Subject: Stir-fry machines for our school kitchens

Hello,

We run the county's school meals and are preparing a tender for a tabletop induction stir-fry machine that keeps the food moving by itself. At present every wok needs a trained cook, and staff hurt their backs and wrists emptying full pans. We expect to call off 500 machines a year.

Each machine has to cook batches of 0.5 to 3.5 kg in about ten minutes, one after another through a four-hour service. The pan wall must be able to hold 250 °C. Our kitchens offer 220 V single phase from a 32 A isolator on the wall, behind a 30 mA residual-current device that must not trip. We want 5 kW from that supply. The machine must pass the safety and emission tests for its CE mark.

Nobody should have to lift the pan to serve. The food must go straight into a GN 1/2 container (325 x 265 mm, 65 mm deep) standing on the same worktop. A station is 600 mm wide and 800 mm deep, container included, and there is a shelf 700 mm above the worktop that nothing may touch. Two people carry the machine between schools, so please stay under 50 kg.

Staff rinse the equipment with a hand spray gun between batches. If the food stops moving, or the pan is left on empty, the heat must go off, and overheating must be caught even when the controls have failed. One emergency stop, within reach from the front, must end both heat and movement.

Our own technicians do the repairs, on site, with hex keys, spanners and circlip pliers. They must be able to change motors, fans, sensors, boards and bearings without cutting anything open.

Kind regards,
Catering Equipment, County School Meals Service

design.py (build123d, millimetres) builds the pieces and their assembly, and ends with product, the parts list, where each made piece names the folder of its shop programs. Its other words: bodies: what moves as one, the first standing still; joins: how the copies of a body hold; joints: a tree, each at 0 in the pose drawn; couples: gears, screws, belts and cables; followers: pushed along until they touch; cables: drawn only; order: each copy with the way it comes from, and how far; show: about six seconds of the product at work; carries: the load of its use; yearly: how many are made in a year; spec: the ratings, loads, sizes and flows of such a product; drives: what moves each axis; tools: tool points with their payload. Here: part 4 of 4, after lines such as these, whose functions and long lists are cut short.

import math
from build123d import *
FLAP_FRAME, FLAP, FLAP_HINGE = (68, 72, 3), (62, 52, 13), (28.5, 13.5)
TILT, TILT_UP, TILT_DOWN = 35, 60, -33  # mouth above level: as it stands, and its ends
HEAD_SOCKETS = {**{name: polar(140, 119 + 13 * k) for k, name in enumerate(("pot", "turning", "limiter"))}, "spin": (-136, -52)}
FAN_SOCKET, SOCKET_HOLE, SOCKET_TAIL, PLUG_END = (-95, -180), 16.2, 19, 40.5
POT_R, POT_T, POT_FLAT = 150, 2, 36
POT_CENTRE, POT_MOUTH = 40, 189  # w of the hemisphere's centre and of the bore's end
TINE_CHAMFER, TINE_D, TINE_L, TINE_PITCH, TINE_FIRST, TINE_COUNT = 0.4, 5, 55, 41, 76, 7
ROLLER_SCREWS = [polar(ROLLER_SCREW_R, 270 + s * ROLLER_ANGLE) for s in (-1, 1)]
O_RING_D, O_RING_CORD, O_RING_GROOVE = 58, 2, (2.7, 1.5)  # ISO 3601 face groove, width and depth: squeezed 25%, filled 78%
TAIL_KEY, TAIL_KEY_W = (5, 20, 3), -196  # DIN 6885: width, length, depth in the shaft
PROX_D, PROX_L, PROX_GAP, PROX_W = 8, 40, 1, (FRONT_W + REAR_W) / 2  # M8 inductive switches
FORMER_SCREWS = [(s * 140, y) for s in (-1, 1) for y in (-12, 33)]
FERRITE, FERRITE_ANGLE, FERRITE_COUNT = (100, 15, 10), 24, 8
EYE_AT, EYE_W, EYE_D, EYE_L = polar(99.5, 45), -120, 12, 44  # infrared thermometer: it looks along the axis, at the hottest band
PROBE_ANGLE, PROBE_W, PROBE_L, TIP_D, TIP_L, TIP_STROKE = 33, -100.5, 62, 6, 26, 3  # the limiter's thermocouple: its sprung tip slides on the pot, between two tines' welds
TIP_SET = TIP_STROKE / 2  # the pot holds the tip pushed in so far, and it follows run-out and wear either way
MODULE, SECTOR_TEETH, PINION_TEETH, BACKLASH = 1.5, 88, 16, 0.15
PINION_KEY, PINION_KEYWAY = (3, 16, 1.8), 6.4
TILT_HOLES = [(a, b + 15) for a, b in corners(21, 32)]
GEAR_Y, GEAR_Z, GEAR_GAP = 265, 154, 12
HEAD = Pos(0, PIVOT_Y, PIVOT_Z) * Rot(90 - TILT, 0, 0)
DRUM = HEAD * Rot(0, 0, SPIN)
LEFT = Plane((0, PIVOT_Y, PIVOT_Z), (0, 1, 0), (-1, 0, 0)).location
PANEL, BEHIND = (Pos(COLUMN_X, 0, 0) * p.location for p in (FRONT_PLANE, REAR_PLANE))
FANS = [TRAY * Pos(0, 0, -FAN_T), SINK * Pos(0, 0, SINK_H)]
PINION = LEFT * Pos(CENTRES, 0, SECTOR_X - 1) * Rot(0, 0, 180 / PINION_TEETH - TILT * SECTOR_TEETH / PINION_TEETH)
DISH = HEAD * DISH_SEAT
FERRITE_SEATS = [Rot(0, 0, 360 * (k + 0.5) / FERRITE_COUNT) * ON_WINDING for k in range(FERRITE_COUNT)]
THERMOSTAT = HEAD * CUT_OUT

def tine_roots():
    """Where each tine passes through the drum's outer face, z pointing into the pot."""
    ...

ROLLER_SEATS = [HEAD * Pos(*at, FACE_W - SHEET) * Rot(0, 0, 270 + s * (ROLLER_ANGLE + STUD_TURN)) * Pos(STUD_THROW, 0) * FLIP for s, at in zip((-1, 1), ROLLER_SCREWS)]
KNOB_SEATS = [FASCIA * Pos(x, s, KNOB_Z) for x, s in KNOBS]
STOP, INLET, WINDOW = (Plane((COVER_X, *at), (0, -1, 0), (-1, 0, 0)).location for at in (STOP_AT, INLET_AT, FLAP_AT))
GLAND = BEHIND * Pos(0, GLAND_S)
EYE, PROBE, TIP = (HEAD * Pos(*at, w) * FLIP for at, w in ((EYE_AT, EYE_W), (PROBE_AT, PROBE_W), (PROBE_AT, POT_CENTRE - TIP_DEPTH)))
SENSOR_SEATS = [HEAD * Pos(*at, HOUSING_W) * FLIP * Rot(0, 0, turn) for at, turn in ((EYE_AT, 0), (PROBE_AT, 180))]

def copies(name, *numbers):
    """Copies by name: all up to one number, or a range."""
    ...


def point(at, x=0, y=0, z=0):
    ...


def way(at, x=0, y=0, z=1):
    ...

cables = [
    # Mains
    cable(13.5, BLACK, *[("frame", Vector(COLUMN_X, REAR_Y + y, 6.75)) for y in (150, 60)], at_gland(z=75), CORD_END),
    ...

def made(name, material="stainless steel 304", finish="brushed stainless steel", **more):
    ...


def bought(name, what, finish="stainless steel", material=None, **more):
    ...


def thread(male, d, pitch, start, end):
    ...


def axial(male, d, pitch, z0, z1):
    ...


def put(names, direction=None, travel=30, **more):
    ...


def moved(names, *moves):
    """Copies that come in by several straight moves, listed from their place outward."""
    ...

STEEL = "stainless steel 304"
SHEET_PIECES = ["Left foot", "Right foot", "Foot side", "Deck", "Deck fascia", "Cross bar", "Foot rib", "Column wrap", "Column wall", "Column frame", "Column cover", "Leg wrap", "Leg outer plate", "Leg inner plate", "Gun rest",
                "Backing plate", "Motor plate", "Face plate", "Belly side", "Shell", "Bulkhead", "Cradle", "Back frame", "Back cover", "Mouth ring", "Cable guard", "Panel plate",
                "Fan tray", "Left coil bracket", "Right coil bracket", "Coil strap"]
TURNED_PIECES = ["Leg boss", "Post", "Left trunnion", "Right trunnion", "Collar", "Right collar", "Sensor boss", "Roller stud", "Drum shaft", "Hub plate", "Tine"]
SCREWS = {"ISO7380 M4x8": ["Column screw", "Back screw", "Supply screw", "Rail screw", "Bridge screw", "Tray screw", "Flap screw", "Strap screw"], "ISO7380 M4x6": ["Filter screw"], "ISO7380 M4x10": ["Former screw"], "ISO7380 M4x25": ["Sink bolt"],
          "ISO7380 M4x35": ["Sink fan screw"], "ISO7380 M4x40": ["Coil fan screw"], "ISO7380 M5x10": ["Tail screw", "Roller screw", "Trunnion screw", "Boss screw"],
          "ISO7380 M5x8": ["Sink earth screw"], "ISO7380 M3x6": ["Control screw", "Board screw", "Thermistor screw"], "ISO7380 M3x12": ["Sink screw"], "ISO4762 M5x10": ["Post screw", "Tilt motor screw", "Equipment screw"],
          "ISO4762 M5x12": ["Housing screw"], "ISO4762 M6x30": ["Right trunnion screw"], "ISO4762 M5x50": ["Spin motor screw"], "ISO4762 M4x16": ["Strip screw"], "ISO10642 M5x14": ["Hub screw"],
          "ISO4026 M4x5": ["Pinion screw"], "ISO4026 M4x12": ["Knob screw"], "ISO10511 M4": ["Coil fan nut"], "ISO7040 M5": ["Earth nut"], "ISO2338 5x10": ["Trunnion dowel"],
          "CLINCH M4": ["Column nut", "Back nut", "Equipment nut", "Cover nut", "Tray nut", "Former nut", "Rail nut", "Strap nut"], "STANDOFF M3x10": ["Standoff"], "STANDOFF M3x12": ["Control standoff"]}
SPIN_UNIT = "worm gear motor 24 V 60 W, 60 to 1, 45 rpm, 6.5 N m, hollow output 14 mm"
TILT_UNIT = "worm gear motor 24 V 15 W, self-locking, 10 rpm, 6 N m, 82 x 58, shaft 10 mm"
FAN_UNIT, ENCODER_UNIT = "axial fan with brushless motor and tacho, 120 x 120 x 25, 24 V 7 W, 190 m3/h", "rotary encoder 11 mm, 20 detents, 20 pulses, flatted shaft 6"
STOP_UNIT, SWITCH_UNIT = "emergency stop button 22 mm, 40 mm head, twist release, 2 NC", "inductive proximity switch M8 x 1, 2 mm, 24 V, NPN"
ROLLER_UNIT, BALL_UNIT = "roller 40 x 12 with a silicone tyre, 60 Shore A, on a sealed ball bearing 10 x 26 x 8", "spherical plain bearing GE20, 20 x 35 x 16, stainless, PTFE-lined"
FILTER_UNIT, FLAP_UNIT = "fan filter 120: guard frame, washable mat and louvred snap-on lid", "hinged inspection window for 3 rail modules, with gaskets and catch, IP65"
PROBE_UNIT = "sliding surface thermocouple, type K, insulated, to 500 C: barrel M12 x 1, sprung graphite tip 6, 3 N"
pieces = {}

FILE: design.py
for entry in [
    *[made(name) for name in SHEET_PIECES],
    *[made(name, finish="stainless steel") for name in TURNED_PIECES],
    made("Drum", "stainless steel 430", "#232c36 blackened steel"),
    made("Sector", "steel C45", "blackened steel"),  # teeth induction hardened and greased, as the pinion's are
    made("Pinion", "steel C45", "blackened steel"),
    *[made(name, "aluminium 6061-T6", "aluminium") for name in ("Bearing housing", "Pivot boss")],
    made("Bearing spacer", "free-cutting steel 11SMnPb30", "steel"),  # plain steel, which the switch senses at its full range
    made("Coil former", "bakelite", "black plastic"),
    made("Coil", "copper", "copper"),  # served litz wire of 12 mm2, class H (180 C), varnished
    made("Heat barrier", "felt", "white felt"),  # ceramic-fibre felt, sealed with a skin of silicone so that it soaks nothing up
    made("Panel", "PC", "black plastic"),
    made("Label", "PET", "#e6c619 plastic"),
    made("Display window", "PC", "#4a0d0d plastic"),
    made("Key", "silicone", "#b98a3c rubber"),
    made("Knob", "aluminium 6061-T6", "#cdb484 anodised aluminium"),
    *[made(name, "galvanised steel DX51D", "zinc steel") for name in ("Equipment plate", "Rail bridge")],
    made("Heat sink", "aluminium 6063-T6", "aluminium"),
    *[made(name, "FR4", "green") for name in ("Control board", "Driver board", "Inverter board")],  # conformally coated
    *[bought(name, what) for what, names in SCREWS.items() for name in names],
    *[bought(name, "weld stud M5 x 12, ISO 13918 PT, A2", material=STEEL, grams=2, threads=axial(True, 5, 0.8, 1.5, 12)) for name in ("Foot stud", "Earth stud")],
    bought("Equipment stud", "tapped weld stud M5 x 12, ISO 13918 IT, A2", material=STEEL, grams=3.3, threads=axial(False, 5, 0.8, GEAR_GAP, 2)),
    bought("Rubber foot", "rubber foot 25 x 25 with M5 insert, 20 kg", "black rubber", "rubber", grams=15, threads=axial(False, 5, 0.8, -1.5, -13)),
    bought("Bush", "flanged sintered bush 40 x 46 x 25, flange 52 x 3", "bronze", "sintered bronze SINT-A50, oil-soaked", grams=77),
    *[bought(name, BALL_UNIT, material="stainless steel 420", grams=grams) for name, grams in (("Leg bearing inner ring", 34), ("Leg bearing outer ring", 31))],
    bought("Leg plug", "push-in sealing cap for a 35 mm bore, head 40, silicone", "grey rubber", "silicone", grams=4),
    bought("Hatch gasket", "self-adhesive EPDM sponge strip 12 x 2, cut to length", "black rubber", "foam", grams=6),
    *[bought(name, "BEARING 6204", "steel") for name in ("Bearing inner ring", "Bearing outer ring")],  # sealed, C3, with hot-running grease
    *[bought(name, ROLLER_UNIT, "steel", "steel", grams=grams) for name, grams in (("Roller inner ring", 6), ("Roller outer ring", 13))],
    bought("Roller tyre", ROLLER_UNIT, "red rubber", "silicone", grams=10),
    bought("Hub seal", f"ORING {O_RING_D}x{O_RING_CORD}", "red rubber", "silicone"),
    bought("Shaft seal", "rotary shaft seal 25 x 47 x 7, type A, FKM", "brown rubber", "rubber FKM", grams=16),
    bought("Trunnion seal", "V-ring seal, type A, for a shaft of 73 to 78, NBR", "black rubber", "rubber NBR", grams=8),
    bought("Roller clip", "shaft circlip DIN 471 10 x 1, groove 9.6 x 1.1", "blackened steel", "spring steel", grams=0.4, flexible=True),
    *[bought(name, "shaft circlip DIN 471 20 x 1.2, groove 19 x 1.3", "blackened steel", "spring steel", grams=1.3, flexible=True) for name in ("Shaft clip", "Trunnion clip")],
    bought("Sector clip", "shaft circlip DIN 471 38 x 1.75, groove 36 x 1.85", "blackened steel", "spring steel", grams=5.6, flexible=True),
    bought("Housing clip", "bore circlip DIN 472 47 x 1.75, groove 49.5 x 1.85", "blackened steel", "spring steel", grams=6.5, flexible=True),
    *[bought(name, f"parallel key DIN6885 A {w} x {w} x {length}, steel C45", "steel", "steel C45") for name, (w, length, _) in (("Pinion key", PINION_KEY), ("Shaft key", TAIL_KEY))],
    bought("Sector key", "parallel key DIN6885 AB 10 x 8 x 20, steel C45", "steel", "steel C45", grams=12),
    bought("Tail washer", "large washer M5, 20 x 1.2, A2", material=STEEL, grams=2.8),
    bought("Spin gearmotor", SPIN_UNIT, "dark grey paint", "aluminium", grams=1750),
    bought("Spin output", SPIN_UNIT, "steel", "steel", grams=150),
    bought("Tilt gearmotor", TILT_UNIT, "zinc alloy", "zinc alloy", grams=820, threads=[thread(False, 5, 0.8, (a, b, 0), (a, b, 10)) for a, b in TILT_HOLES]),
    bought("Tilt output", TILT_UNIT, "steel", "steel", grams=40),
    *[bought(name, SWITCH_UNIT, "nickel", "brass", grams=15, threads=axial(True, PROX_D, 1, 0, PROX_L - 3)) for name in ("Limit switch", "Spin switch")],
    *[bought(name, "ISO4035 M8x1") for name in ("Inner switch nut", "Outer switch nut", "Spin switch nut")],
    bought("Pot thermometer", "infrared temperature sensor M12 x 1, 15 to 1, 24 V, 0 to 400 C in 0.15 s, 0 to 5 V", material=STEEL, grams=25, threads=axial(True, EYE_D, 1, 0, EYE_L - 3)),
    bought("Thermometer nut", "sensor nut M12 x 1, 17 across, 4 high", material=STEEL, grams=4, threads=axial(False, EYE_D, 1, 0, 4)),
    bought("Pot probe", PROBE_UNIT, material=STEEL, grams=32, threads=axial(True, EYE_D, 1, 0, PROBE_L - 3)),
    bought("Probe tip", PROBE_UNIT, "dark grey", "graphite", grams=1.5),
    bought("Sensor screw", "knurled thumb screw M4 x 10, low, head 16 x 3.5, with a brass tip", material="stainless steel 303", grams=6.1, threads=axial(True, 4, 0.7, 0, -10)),
    *[entry for name, kind in (("Head", "60 V, 4 A, 85 C; pins and codings differ, so that no plug fits its neighbour"), ("Motor", "coding T, 63 V, 12 A, 85 C")) for entry in (
        bought(f"{name} socket", f"circular connector M12, panel, front mount, {kind}", "nickel", "brass", grams=20, threads=axial(True, 16, 1.5, 0, -15) + axial(False, 12, 1, 4, -5)),
        bought(f"{name} plug", f"circular cable plug M12, straight, {kind}", "black plastic", "PA6", grams=14, threads=axial(True, 12, 1, -4.5, 4)))],
    bought("Socket nut", "locknut M16 x 1.5, 19 across, 3 high", "nickel", "brass", grams=2.8, threads=axial(False, 16, 1.5, 0, 3)),
    bought("Fan frame", FAN_UNIT, "black plastic", "pbt, glass-filled", grams=100),
    bought("Fan rotor", FAN_UNIT, "dark grey plastic", "pbt, glass-filled", grams=70),
    bought("Fan guard", "wire fan guard 120", "chrome", "steel", grams=30),
    bought("Fan seal", "self-adhesive EPDM sponge strip 8 x 13, cut to length", "black rubber", "foam", grams=5),
    bought("Filter frame", FILTER_UNIT, "black plastic", "PA6", grams=20),
    bought("Filter mat", FILTER_UNIT, "dark grey", "foam", grams=3),
    bought("Filter lid", FILTER_UNIT, "black plastic", "PA6", grams=31),
    bought("Flap frame", FLAP_UNIT, "grey plastic", "PC", grams=11),
    bought("Flap", FLAP_UNIT, "clear", "PC", grams=14),
    bought("Cable liner", "sleeve tube, nylon, 24 x 22, cut to length", "black plastic", "PA6", grams=5),
    bought("Grommet", "rubber grommet 10 x 6 x 1.5", "black rubber", "silicone", grams=0.5),
    bought("Ferrite bar", "ferrite bar 100 x 15 x 10, MnZn", "dark grey", "ferrite", grams=72),
    bought("Coil cut-out", "thermal cut-out KSD301 without bracket, in an insulating cap for 4 kV, 140 C, opens when hot, 10 A", "black plastic", "phenolic", grams=5),
    bought("Encoder body", ENCODER_UNIT, "zinc steel", "zinc steel", grams=4),
    bought("Encoder shaft", ENCODER_UNIT, "aluminium", "aluminium", grams=1.4),
    bought("IGBT", "IGBT 600 V 75 A with diode, insulated TO-247", "black plastic", "epoxy", grams=6),
    bought("Rectifier", "bridge rectifier GBJ3510, 35 A 1000 V", "black plastic", "epoxy", grams=7),
    bought("Sink spacer", "aluminium spacer 8 x 4.3 x 15", "aluminium", "aluminium", grams=1.4),
    bought("Resonant capacitor", "pulse capacitor 180 nF 1600 V, polypropylene film and foil, 650 V AC, 12 A at 30 kHz, 41.5 x 20 x 39.5", "red plastic", "PBT-GF30", grams=45),
    bought("Bus capacitor", "DC-link capacitor 4.7 uF 630 V, polypropylene, 10 A, 41.5 x 20 x 39.5", "blue plastic", "PBT-GF30", grams=40),
    bought("Choke", "ring choke 140 uH, 25 A, 8 milliohm: 32 turns of 2.5 mm wire on a 57 mm sendust core, 66 x 28", "copper", "copper", grams=300),
    bought("Current transformer", "current transformer 1 to 500 with primary bar, 60 A, 10 to 200 kHz, reinforced insulation 4 kV", "black plastic", "epoxy", grams=25),
    bought("Gate transformer", "gate drive transformer 1:1:1, 500 V us, 3 mH: 3 x 24 turns of triple-insulated wire on a 22 mm ferrite ring, reinforced insulation 4 kV", "black plastic", "epoxy", grams=30),
    bought("Sink thermistor", "thermistor NTC 10k in an insulated ring lug M3, 150 C", "tin", "copper", grams=1),
    bought("Power terminal", "board screw terminal M4, 85 A", "tin", "brass", grams=4),
    bought("Power socket", "keyed socket and plug JST VH, 2 ways, 10 A", "white plastic", "PA6", grams=1.2),
    bought("Spin socket", "keyed socket and plug Molex Mini-Fit Jr., 2 ways, 9 A", "white plastic", "PA6", grams=1.8),
    bought("Tilt socket", "keyed socket and plug Molex Micro-Fit 3.0, 2 ways, 5 A", "black plastic", "PA6", grams=0.9),
    bought("Signal socket", "keyed socket and plug JST XH, 3 ways, 3 A", "white plastic", "PA6", grams=0.5),
    bought("Link socket", "keyed socket and plug JST XH, 4 ways, 3 A", "white plastic", "PA6", grams=0.6),
    bought("Gate socket", "keyed socket and plug JST XH, 6 ways, 3 A", "white plastic", "PA6", grams=0.9),
    bought("Power supply", "slim enclosed power supply 24 V 200 W, 8.4 A, fanless, 194 x 55 x 26", "aluminium", "aluminium", grams=470),
    bought("Line filter", "mains line filter, two stages, 250 V 30 A: common-mode chokes 2 x 1 mH, Y capacitors 2 x 22 nF, X capacitors, 96 x 54 x 40", "tin", "zinc steel", grams=360),
    bought("Rail", "top-hat rail 35 x 7.5, EN 60715", "zinc steel", "zinc steel", grams=40),
    bought("Limiter", "safety temperature limiter for the rail, EN 14597, 230 V, type K, 280 C, latching with hand reset, trips on a broken sensor, contact 3 A", "light grey plastic", "PA6", grams=90),
    bought("Stop plug", "rail terminal with keyed plug, 2 poles, touch-proof, 250 V 12 A", "grey plastic", "PA6", grams=18),
    bought("Contactor", "modular contactor, 2 poles, 40 A, coil 220 V", "light grey plastic", "PA6", grams=210),
    bought("Breaker", "circuit breaker C32 with residual-current trip 30 mA, type A, 2 poles, 230 V", "white plastic", "PA6", grams=220),
    bought("Control fuse", "rail fuse terminal with fuse 5 x 20, T4A, 250 V", "grey plastic", "PA6", grams=18),
    bought("Terminal strip", "screw terminal block, 3 poles, 10 mm2, 57 A", "white plastic", "PA6", grams=25),
    bought("Earth tag", "ring terminal M5, 4 mm2", "tin", "copper", grams=1.5),
    bought("Cable gland", "cable gland M25 x 1.5, cable 9 to 17 mm, nylon, IP68", "light grey plastic", "PA6", grams=19, threads=axial(True, 25, 1.5, 0, -9)),
    bought("Gland nut", "locknut M25 x 1.5, nylon", "light grey plastic", "PA6", grams=3, threads=axial(False, 25, 1.5, 0, 6)),
    bought("Stop body", STOP_UNIT, "black plastic", "PA6", grams=14, threads=axial(True, 22, 1.5, -13, -0.5)),
    bought("Stop head", STOP_UNIT, "red plastic", "PA6", grams=14),
    bought("Stop nut", STOP_UNIT, "grey plastic", "PA6", grams=4, threads=axial(False, 22, 1.5, -8, -2)),
    bought("Stop contacts", STOP_UNIT, "grey plastic", "PA6", grams=28),
]:
    pieces.update(entry)

HEAD_WELDMENT = ["Face plate-1", "Mouth ring-1", *copies("Belly side", 2), "Shell-1", "Bulkhead-1", "Cradle-1", "Cable guard-1", "Collar-1", "Right collar-1", "Back frame-1", *copies("Sensor boss", 2), "Earth stud-3",
                 "Left coil bracket-1", "Right coil bracket-1"]
REAR_SOCKETS, REAR_PLUGS = ([*copies(f"Head {kind}", 2, 4), f"Motor {kind}-1"] for kind in ("socket", "plug"))
bodies = {
    "frame": ["Left foot-1"],
    "head": [*HEAD_WELDMENT, "Back cover-1", *copies("Back nut", 9), *copies("Back screw", 9), "Grommet-1", "Pot thermometer-1", "Pot probe-1", *copies("Thermometer nut", 4), *copies("Sensor screw", 2),
             "Head socket-1", "Head plug-1", *REAR_SOCKETS, *REAR_PLUGS, *copies("Socket nut", 5),
             "Fan tray-1", *copies("Tray nut", 4), *copies("Tray screw", 4), "Fan frame-1", "Fan guard-1", "Filter frame-1", "Filter mat-1", "Filter lid-1", *copies("Coil fan screw", 4), *copies("Coil fan nut", 4),
             "Left trunnion-1", "Trunnion dowel-1", "Trunnion seal-1", "Cable liner-1", *copies("Trunnion screw", 6), "Sector-1", "Sector key-1", "Sector clip-1",
             "Right trunnion-1", "Right trunnion screw-1", "Leg bearing inner ring-1", "Trunnion clip-1", "Earth tag-3", "Earth nut-3",
             *copies("Roller stud", 2), *copies("Roller screw", 2), *copies("Roller inner ring", 2), *copies("Roller clip", 2),
             "Bearing housing-1", *copies("Housing screw", 4), *copies("Bearing outer ring", 2), *copies("Housing clip", 2), "Shaft seal-1", "Spin gearmotor-1", *copies("Spin motor screw", 4), "Spin switch-1", "Spin switch nut-1",
             "Coil former-1", "Coil-1", "Heat barrier-1", *copies("Ferrite bar", FERRITE_COUNT), "Coil cut-out-1", *copies("Former screw", 4), *copies("Former nut", 4),
             "Coil strap-1", *copies("Strap nut", 2), *copies("Strap screw", 2)],
    "drum": ["Drum-1", *copies("Tine", TINE_COUNT), "Hub seal-1", "Hub plate-1", *copies("Hub screw", 6), "Drum shaft-1", "Shaft clip-1", "Shaft key-1", "Spin output-1", "Tail washer-1", "Tail screw-1", *copies("Bearing inner ring", 2), "Bearing spacer-1"],
    "pinion": ["Pinion-1", "Tilt output-1", "Pinion key-1", "Pinion screw-1"],
    "left roller": ["Roller outer ring-1", "Roller tyre-1"],
    "right roller": ["Roller outer ring-2", "Roller tyre-2"],
    "coil fan": ["Fan rotor-1"],
    "sink fan": ["Fan rotor-2"],
    "power knob": ["Knob-1", "Knob screw-1", "Encoder shaft-1"],
    "speed knob": ["Knob-2", "Knob screw-2", "Encoder shaft-2"],
    "stop button": ["Stop head-1"],
    "flap": ["Flap-1"],
    "probe tip": ["Probe tip-1"],
}


def joined(how, first, *others):
    return [[first, other, how] for other in others]


DRIVER_PARTS = ["Power socket-1", "Spin socket-1", "Tilt socket-1", *copies("Signal socket", 8), "Link socket-1", "Gate socket-1"]
INVERTER_PARTS = [*copies("IGBT", 2), "Rectifier-1", *copies("Power terminal", 4), *copies("Resonant capacitor", 6), *copies("Bus capacitor", 2), "Choke-1", "Current transformer-1", "Gate transformer-1", "Gate socket-2"]
joins = [
    # TIG seams, ground flush; studs by capacitor discharge
    *joined("weld", "Column wall-1", "Left foot-1", "Column wrap-1", "Deck-1", "Backing plate-1", *copies("Earth stud", 2), *copies("Equipment stud", 5)),
    *joined("weld", "Column frame-1", "Left foot-1", "Column wrap-1"),
    *joined("weld", "Column wrap-1", "Left foot-1"),
    *joined("weld", "Backing plate-1", *copies("Post", 4)),
    *joined("weld", "Left foot-1", *copies("Foot stud", 2)),
    *joined("weld", "Right foot-1", "Foot side-1", "Leg outer plate-1", "Leg wrap-1", "Leg inner plate-1", "Deck-1", *copies("Foot stud", 3, 4)),
    *joined("weld", "Leg wrap-1", "Leg outer plate-1", "Leg inner plate-1", "Gun rest-1"),
    *joined("weld", "Leg boss-1", "Leg outer plate-1", "Leg inner plate-1"),
    *joined("weld", "Deck-1", "Deck fascia-1"),
    *joined("weld", "Cross bar-1", "Deck-1", "Column wall-1", "Foot side-1"),
    *joined("weld", "Foot rib-1", "Right foot-1", "Foot side-1", "Leg outer plate-1"),
    *joined("weld", "Shell-1", "Face plate-1", "Bulkhead-1", "Back frame-1", *copies("Belly side", 2)),
    *joined("weld", "Face plate-1", "Mouth ring-1", *copies("Belly side", 2)),
    *joined("weld", "Bulkhead-1", "Cradle-1", *copies("Sensor boss", 2), "Left coil bracket-1", "Right coil bracket-1"),
    *joined("weld", "Cradle-1", "Collar-1", "Right collar-1", "Cable guard-1", "Earth stud-3"),  # a mandrel holds the collars in line
    *joined("weld", "Shell-1", "Collar-1", "Right collar-1"),  # all round, on the same mandrel: they lead the tilt's torque into the shell, and seal it
    *joined("weld", "Drum-1", *copies("Tine", TINE_COUNT)),  # all round, which seals their holes
    *joined("press", "Column frame-1", *copies("Column nut", 12)),
    *joined("press", "Back frame-1", *copies("Back nut", 9)),
    *joined("press", "Bulkhead-1", *copies("Strap nut", 2)),
    *joined("press", "Equipment plate-1", *copies("Standoff", 11), *copies("Equipment nut", 14)),
    *joined("press", "Rail bridge-1", *copies("Rail nut", 2)),
    *joined("press", "Column cover-1", *copies("Cover nut", 8)),
    *joined("press", "Face plate-1", *copies("Tray nut", 4)),
    *joined("press", "Left coil bracket-1", *copies("Former nut", 2)),
    *joined("press", "Right coil bracket-1", *copies("Former nut", 3, 4)),
    *joined("press", "Left trunnion-1", "Trunnion seal-1"),
    *joined("press", "Panel plate-1", *copies("Control standoff", 6)),
    *joined("press", "Pivot boss-1", "Bush-1"),
    *joined("press", "Collar-1", "Trunnion dowel-1"),
    *joined("press", "Right trunnion-1", "Leg bearing inner ring-1"),
    *joined("press", "Leg boss-1", "Leg plug-1"),
    *[[f"Roller stud-{k}", f"Roller inner ring-{k}", "press"] for k in (1, 2)],
    *joined("press", "Bearing housing-1", "Shaft seal-1", *copies("Bearing outer ring", 2)),
    *joined("press", "Drum shaft-1", *copies("Bearing inner ring", 2)),
    *joined("glue", "Coil former-1", "Coil-1", "Heat barrier-1", *copies("Ferrite bar", FERRITE_COUNT)),  # silicone adhesive
    *joined("glue", "Coil-1", *copies("Ferrite bar", FERRITE_COUNT)),
    *joined("glue", "Drum shaft-1", "Bearing spacer-1"),  # retaining compound, of the grade that comes apart again
    *joined("glue", "Left trunnion-1", "Sector-1", "Cable liner-1"),  # likewise, so that the key takes no knock when the load turns round
    *joined("glue", "Column wrap-1", "Panel plate-1", "Label-1"),  # acrylic tape, which seals the opening
    *joined("glue", "Panel plate-1", "Panel-1", "Display window-1"),
    *joined("glue", "Column frame-1", "Hatch gasket-1"),
    *joined("glue", "Column cover-1", "Fan seal-1"),
    *joined("solder", "Control board-1", *copies("Encoder body", 2), "Link socket-2"),
    *joined("solder", "Driver board-1", *DRIVER_PARTS),
    *joined("solder", "Inverter board-1", *INVERTER_PARTS),  # choke and capacitors are bedded in silicone as well
    *joined("snap", "Rail-1", "Contactor-1", "Breaker-1", "Limiter-1", "Control fuse-1", "Stop plug-1"),
    *joined("glue", "Coil strap-1", "Coil cut-out-1"),  # silicone adhesive; the two are exchanged as one
    *[[f"Filter frame-{k}", f"Filter lid-{k}", "snap"] for k in (1, 2)],
]


def hinge(name, on, at, moves=None, **more):
    return {"name": name, "type": "hinge", "on": on, "moves": moves or name, "at": point(at), "axis": way(at), **more}


joints = [
    hinge("tilt", "frame", LEFT, "head", range=[TILT_DOWN - TILT, TILT_UP - TILT]),
    hinge("spin", "head", HEAD, "drum"),
    hinge("pinion", "frame", PINION),
    *[hinge(name, "head", at) for name, at in zip(("left roller", "right roller"), ROLLER_SEATS)],
    hinge("coil fan", "head", FANS[0]),
    hinge("sink fan", "frame", FANS[1]),
    *[hinge(name, "frame", at, holds_by=[f"Encoder body-{k}", f"Encoder shaft-{k}"]) for k, name, at in zip((1, 2), ("power knob", "speed knob"), KNOB_SEATS)],
    {"name": "stop", "type": "slide", "on": "frame", "moves": "stop button", "at": point(STOP), "axis": way(STOP, z=-1), "range": [0, 5], "holds_by": ["Stop body-1", "Stop head-1"]},
    hinge("flap", "frame", WINDOW * Pos(0, *FLAP_HINGE) * Rot(0, -90, 0), range=[0, 90], holds_by=["Flap frame-1", "Flap-1"]),
    {"name": "probe", "type": "slide", "on": "head", "moves": "probe tip", "at": point(PROBE), "axis": way(PROBE), "range": [-TIP_SET, TIP_STROKE - TIP_SET], "holds_by": ["Pot probe-1", "Probe tip-1"]},
]

OUT, IN, TOP, UNDER = [-1, 0, 0], [1, 0, 0], [0, 0, 1], [0, 0, -1]  # OUT: through the column's hatch
MOUTH, BACK, ABOVE, BELOW = way(HEAD), way(HEAD, z=-1), way(HEAD, 0, 1, 0), way(HEAD, 0, -1, 0)
FRONT, INSIDE, SIDEWAYS = way(PANEL), way(PANEL, z=-1), [-120, 0, 0]


def head_move(u=0, v=0, w=0):
    return way(HEAD, u, v, w)


order = [
    # The frame is welded first, in a jig whose mandrel holds backing plate and leg boss in line
    {"group": "wall", "steps": [
        put("Column wall-1"),
        {"group": "backing", "steps": [put("Backing plate-1"), put(copies("Post", 4), OUT)]},
        put("@backing", OUT), put([*copies("Equipment stud", 5), *copies("Earth stud", 2)], OUT)]},
    {"group": "hatch", "steps": [put("Column frame-1"), put(copies("Column nut", 12), IN)]},
    {"group": "leg", "steps": [
        put("Right foot-1"), put(copies("Foot stud", 3, 4), UNDER), put("Leg outer plate-1", IN), put("Leg boss-1", OUT), put("Leg wrap-1", OUT, 40),
        put("Leg inner plate-1", OUT, 40), put("Foot rib-1", UNDER), put("Foot side-1", OUT), put("Gun rest-1", TOP)]},
    {"group": "deck", "steps": [put("Deck-1"), put("Deck fascia-1", UNDER), put("Cross bar-1", UNDER)]},
    put("Left foot-1"), put(copies("Foot stud", 2), UNDER), put("Column wrap-1", TOP), put("@wall", IN, 80), put("@hatch", OUT), put("@deck", IN), put("@leg", IN),
    put(copies("Rubber foot", 4), UNDER),
    # The head is welded and fitted on the bench
    {"group": "head", "steps": [
        {"group": "chassis", "steps": [put("Bulkhead-1"), put("Cradle-1", MOUTH), put("Cable guard-1", IN), put("Earth stud-3", MOUTH), put(copies("Sensor boss", 2), BACK), put(copies("Strap nut", 2), MOUTH),
                                       *[step for hand, nuts in (("Left", (1, 2)), ("Right", (3, 4))) for step in (
                                           {"group": f"{hand} bracket", "steps": [put(f"{hand} coil bracket-1"), put(copies("Former nut", *nuts), way(DISH, z=-1))]}, put(f"@{hand} bracket", MOUTH))]]},

        {"group": "rim", "steps": [put("Back frame-1"), put(copies("Back nut", 9), MOUTH)]},
        {"group": "face", "steps": [put("Face plate-1"), put(copies("Tray nut", 4), ABOVE), put("Mouth ring-1", MOUTH), put("Belly side-1", OUT), put("Belly side-2", IN)]},
        put("Shell-1"), put("@chassis", BACK, 300), put("@rim", BACK), put("@face", BELOW, 420), put("Collar-1", OUT), put("Right collar-1", IN), put("Trunnion dowel-1", OUT),
        put("Grommet-1", BACK), put("Earth tag-3", MOUTH, 330), put("Earth nut-3", MOUTH, 330),
        put(REAR_SOCKETS, BACK, 120), *[moved(f"Socket nut-{k}", head_move(w=30), head_move(-u / 2, -v / 2), head_move(w=310)) for k, (u, v) in enumerate(HEAD_SOCKETS.values(), 2)],
        moved("Head socket-1", head_move(w=134), head_move(-FAN_SOCKET[0]), head_move(v=-80)), moved("Socket nut-1", head_move(w=-20), head_move(v=90), head_move(w=-100)),
        # The spindle is built on a press, and each bearing is pushed by the ring that is tight
        {"group": "spindle", "steps": [
            put("Bearing housing-1"), put("Housing clip-2", MOUTH, 40), put(["Bearing outer ring-2", "Bearing inner ring-2"], MOUTH), put("Housing clip-1", MOUTH), put("Shaft seal-1", MOUTH),
            put("Drum shaft-1", MOUTH, 110), put("Bearing spacer-1", BACK, 90), put(["Bearing outer ring-1", "Bearing inner ring-1"], BACK, 70), put("Shaft clip-1", BACK, 50), put("Shaft key-1", way(DRUM, 1, 0, 0), 10),
            put("Spin switch-1", ABOVE, 40), put("Spin switch nut-1", ABOVE)]},
        put("@spindle", BACK, 150), put(copies("Housing screw", 4), BACK),
        put(["Spin gearmotor-1", "Spin output-1"], BACK, 80), put(copies("Spin motor screw", 4), BACK, 60), put("Tail washer-1", BACK), put("Tail screw-1", BACK),
        {"group": "coil", "steps": [
            put("Coil former-1"), put("Coil-1", way(DISH, z=-1), 70), *[put(f"Ferrite bar-{k + 1}", way(DISH * at)) for k, at in enumerate(FERRITE_SEATS)],
            put("Heat barrier-1", way(DISH), 60)]},
        moved("@coil", head_move(w=30), head_move(v=100), head_move(w=330)),
        *[moved(f"Former screw-{k}", way(DISH, z=30), head_move(-x / 2), head_move(w=300)) for k, (x, _) in enumerate(FORMER_SCREWS, 1)],
        # The cut-out goes in from the rear on its strap
        {"group": "strap", "steps": [put("Coil strap-1"), put("Coil cut-out-1", way(THERMOSTAT, z=-1))]},
        put("@strap", BACK, 150), put(copies("Strap screw", 2), BACK),
        # The fan is bolted to its tray on the bench, and goes in from below
        {"group": "tray", "steps": [
            put("Fan tray-1"), put(["Fan frame-1", "Fan rotor-1"], ABOVE), put("Filter frame-1", BELOW), put(copies("Coil fan screw", 4), BELOW, 45),
            put("Fan guard-1", ABOVE), put(copies("Coil fan nut", 4), ABOVE), put("Filter mat-1", BELOW), put("Filter lid-1", BELOW)]},
        moved("Head plug-1", head_move(w=12), head_move(v=-28), head_move(w=100), head_move(-FAN_SOCKET[0]), head_move(v=-50)), put("@tray", BELOW, 50), put(copies("Tray screw", 4), BELOW),
        *[step for k, (u, v) in zip((1, 2), ROLLER_SCREWS) for step in (
            {"group": f"roller {k}", "steps": [put(f"Roller stud-{k}"), put([f"Roller inner ring-{k}", f"Roller outer ring-{k}", f"Roller tyre-{k}"], BACK), put(f"Roller clip-{k}", BACK)]},
            moved(f"@roller {k}", head_move(w=-2), head_move(-u / 2, -v / 2), head_move(w=50)), put(f"Roller screw-{k}", MOUTH))]]},
    # It is set on a block between the uprights, and both trunnions go in from outside
    put("@head", TOP, 450), put("Trunnion seal-1", TOP, 140), put("Left trunnion-1", OUT, 130), put(copies("Trunnion screw", 6), OUT),
    {"group": "boss", "steps": [put("Pivot boss-1"), put("Bush-1", IN)]},
    put("@boss", OUT, 130), put(copies("Boss screw", 4), OUT),
    {"group": "pin", "steps": [put("Right trunnion-1"), put(["Leg bearing inner ring-1", "Leg bearing outer ring-1"], OUT), put("Trunnion clip-1", OUT)]},
    put("@pin", IN, 40), put("Right trunnion screw-1", IN, 50), put("Leg plug-1", IN),
    # The panel is built face down on the bench
    {"group": "panel", "steps": [
        put("Panel plate-1"), put(copies("Control standoff", 6), FRONT), put("Display window-1", FRONT), put("Panel-1", FRONT), put(copies("Key", 12), INSIDE, 20),
        {"group": "control", "steps": [put("Control board-1"), put(["Encoder body-1", "Encoder shaft-1"], FRONT), put(["Encoder body-2", "Encoder shaft-2"], FRONT), put("Link socket-2", INSIDE)]},
        put("@control", INSIDE, 40), put(copies("Control screw", 6), INSIDE), put(copies("Knob", 2), FRONT), put(copies("Knob screw", 2), way(PANEL, 0, -1, 0), 15)]},
    put("@panel", FRONT, 40), put("Label-1", FRONT),
    # Electrics
    put("Cable gland-1", way(GLAND)), moved("Gland nut-1", way(GLAND, z=-28), SIDEWAYS), *[moved(copies(name, 2), [-20, 0, 0], [0, -20, 0], SIDEWAYS) for name in ("Earth tag", "Earth nut")],
    {"group": "electrics", "steps": [
        put("Equipment plate-1"), put([*copies("Standoff", 11), *copies("Equipment nut", 14)], IN),
        {"group": "sink", "steps": [put("Heat sink-1"), put(["Sink thermistor-1", "Earth tag-4"], TOP), put(["Thermistor screw-1", "Sink earth screw-1"], TOP)]},
        {"group": "inverter", "steps": [put("Inverter board-1"), put(INVERTER_PARTS, OUT), put("@sink", OUT), put(copies("Sink screw", 3), IN)]},
        {"group": "driver", "steps": [put("Driver board-1"), put(DRIVER_PARTS, OUT)]},
        put(copies("Sink spacer", 4), OUT), put(["@inverter", "@driver"], OUT, 60), put(copies("Sink bolt", 4), IN), put(copies("Board screw", 11), OUT), put(["Fan frame-2", "Fan rotor-2"], OUT), put(copies("Sink fan screw", 4), OUT, 40),
        {"group": "bridge", "steps": [put("Rail bridge-1"), put(copies("Rail nut", 2), IN), put("Rail-1", OUT), put(copies("Rail screw", 2), OUT)]},
        put(["Power supply-1", "Line filter-1", "@bridge", "Terminal strip-1"], OUT), put([*copies("Supply screw", 8), *copies("Bridge screw", 4), *copies("Strip screw", 2)], OUT),
        put(["Contactor-1", "Breaker-1", "Limiter-1", "Control fuse-1"], OUT), put("Stop plug-1", OUT)]},
    put("@electrics", OUT, 130), put(copies("Equipment screw", 5), OUT),
    # Tilt drive
    put("Sector key-1", OUT, 120), put("Sector-1", OUT, 120), put("Sector clip-1", OUT), put("Cable liner-1", OUT, 140),
    {"group": "tilt drive", "steps": [
        put("Motor plate-1"), put(["Tilt gearmotor-1", "Tilt output-1"], OUT, 40), put(copies("Tilt motor screw", 4), IN), put("Pinion key-1", way(PINION, 1, 0, 0), 10), put("Pinion-1", IN), put("Pinion screw-1", way(PINION, -1, 0, 0), 10),
        put(copies("Limit switch", 2), OUT), put(copies("Inner switch nut", 2), IN), put(copies("Outer switch nut", 2), OUT)]},
    put("@tilt drive", OUT, 120), put(copies("Post screw", 4), OUT),
    # Drum and covers
    {"group": "pot", "steps": [put("Drum-1"), *[put(f"Tine-{k + 1}", way(DRUM * at, z=-1), 60) for k, at in enumerate(tine_roots())]]},
    put("Hub seal-1", MOUTH), put("@pot", MOUTH, 320), put("Hub plate-1", MOUTH), put(copies("Hub screw", 6), MOUTH),
    {"group": "thermometer", "steps": [put("Pot thermometer-1"), put("Thermometer nut-1", BACK), put("Thermometer nut-2", BACK)]},
    {"group": "probe", "steps": [put(["Pot probe-1", "Probe tip-1"]), put("Thermometer nut-3", BACK), put("Thermometer nut-4", BACK)]},
    put(["@thermometer", "@probe"], BACK, 160), *[moved(f"Sensor screw-{k}", way(at, 12, 0, 0), head_move(w=-110)) for k, at in enumerate(SENSOR_SEATS, 1)], put(REAR_PLUGS, BACK, 110),
    put("Back cover-1", BACK), put(copies("Back screw", 9), BACK),
    {"group": "cover", "steps": [
        put("Column cover-1"), put([*copies("Cover nut", 8), "Fan seal-1"], IN), put(["Stop body-1", "Stop head-1"], OUT), put("Stop nut-1", IN), put("Stop contacts-1", IN),
        put(["Flap frame-1", "Flap-1"], OUT), put(copies("Flap screw", 4), OUT), put("Filter frame-2", OUT), put(copies("Filter screw", 4), OUT), put("Filter mat-2", OUT), put("Filter lid-2", OUT)]},
    put("Hatch gasket-1", OUT), put("@cover", OUT, 60), put(copies("Column screw", 12), OUT),
]

product = {
    "name": "Tabletop induction stir-fry machine",
    "yearly": 500,
    "pieces": pieces,
    "bodies": bodies,
    "joins": joins,
    "joints": joints,
    "couples": [
        {"follows": "pinion", "drive": "tilt", "ratio": -SECTOR_TEETH / PINION_TEETH, "between": ["Pinion-1", "Sector-1"]},  # it is the pinion that drives
        *[{"follows": name, "drive": "spin", "friction": True, "between": [f"Roller tyre-{k}", "Drum-1"]} for k, name in ((1, "left roller"), (2, "right roller"))],
    ],
    "followers": [{"joint": "probe", "between": ["Probe tip-1", "Drum-1"], "toward": -1}],
    "drives": [
        {"joint": "tilt", "by": ["Tilt gearmotor-1", "Tilt output-1"], "rated": 30, "peak": 55, "speed": 11, "brake": True},  # 6 N m through 88 to 16; the brake is a self-locking worm
        {"joint": "spin", "by": ["Spin gearmotor-1", "Spin output-1"], "rated": 6.5, "peak": 13, "speed": 270},
        *[{"joint": name, "by": [f"Fan frame-{k}", f"Fan rotor-{k}"], "rated": 0.011, "peak": 0.02, "speed": 20400} for k, name in ((1, "coil fan"), (2, "sink fan"))],
    ],
    "tools": [{"on": "Drum-1", "at": point(HEAD, 0, -POT_R, POT_MOUTH), "payload_kg": 3.5}],  # the pouring lip
    "carries": [{"on": ["Drum-1"], "newtons": 35}],
    "cables": cables,
    "order": order,
    "show": [
        {"move": {"speed knob": -90, "spin": 90}, "seconds": 0.6},
        {"move": {"power knob": -180, "spin": 630, "coil fan": 3600, "sink fan": 3600}, "seconds": 2, "steady": True},
        {"move": {"tilt": TILT_DOWN - TILT, "spin": 990, "power knob": 0}, "seconds": 2.4},
        {"move": {"tilt": 0, "spin": 1080, "speed knob": 0}, "seconds": 2},
    ],
    "spec": {"size": [545, 630, None], "grams": 40000, "volts": 220, "watts": 5000, "hot": {"Drum-1": 250},
             "loads": [{"joint": "tilt", "newton_metres": 55}, {"joint": "spin", "newton_metres": 13}]},
}
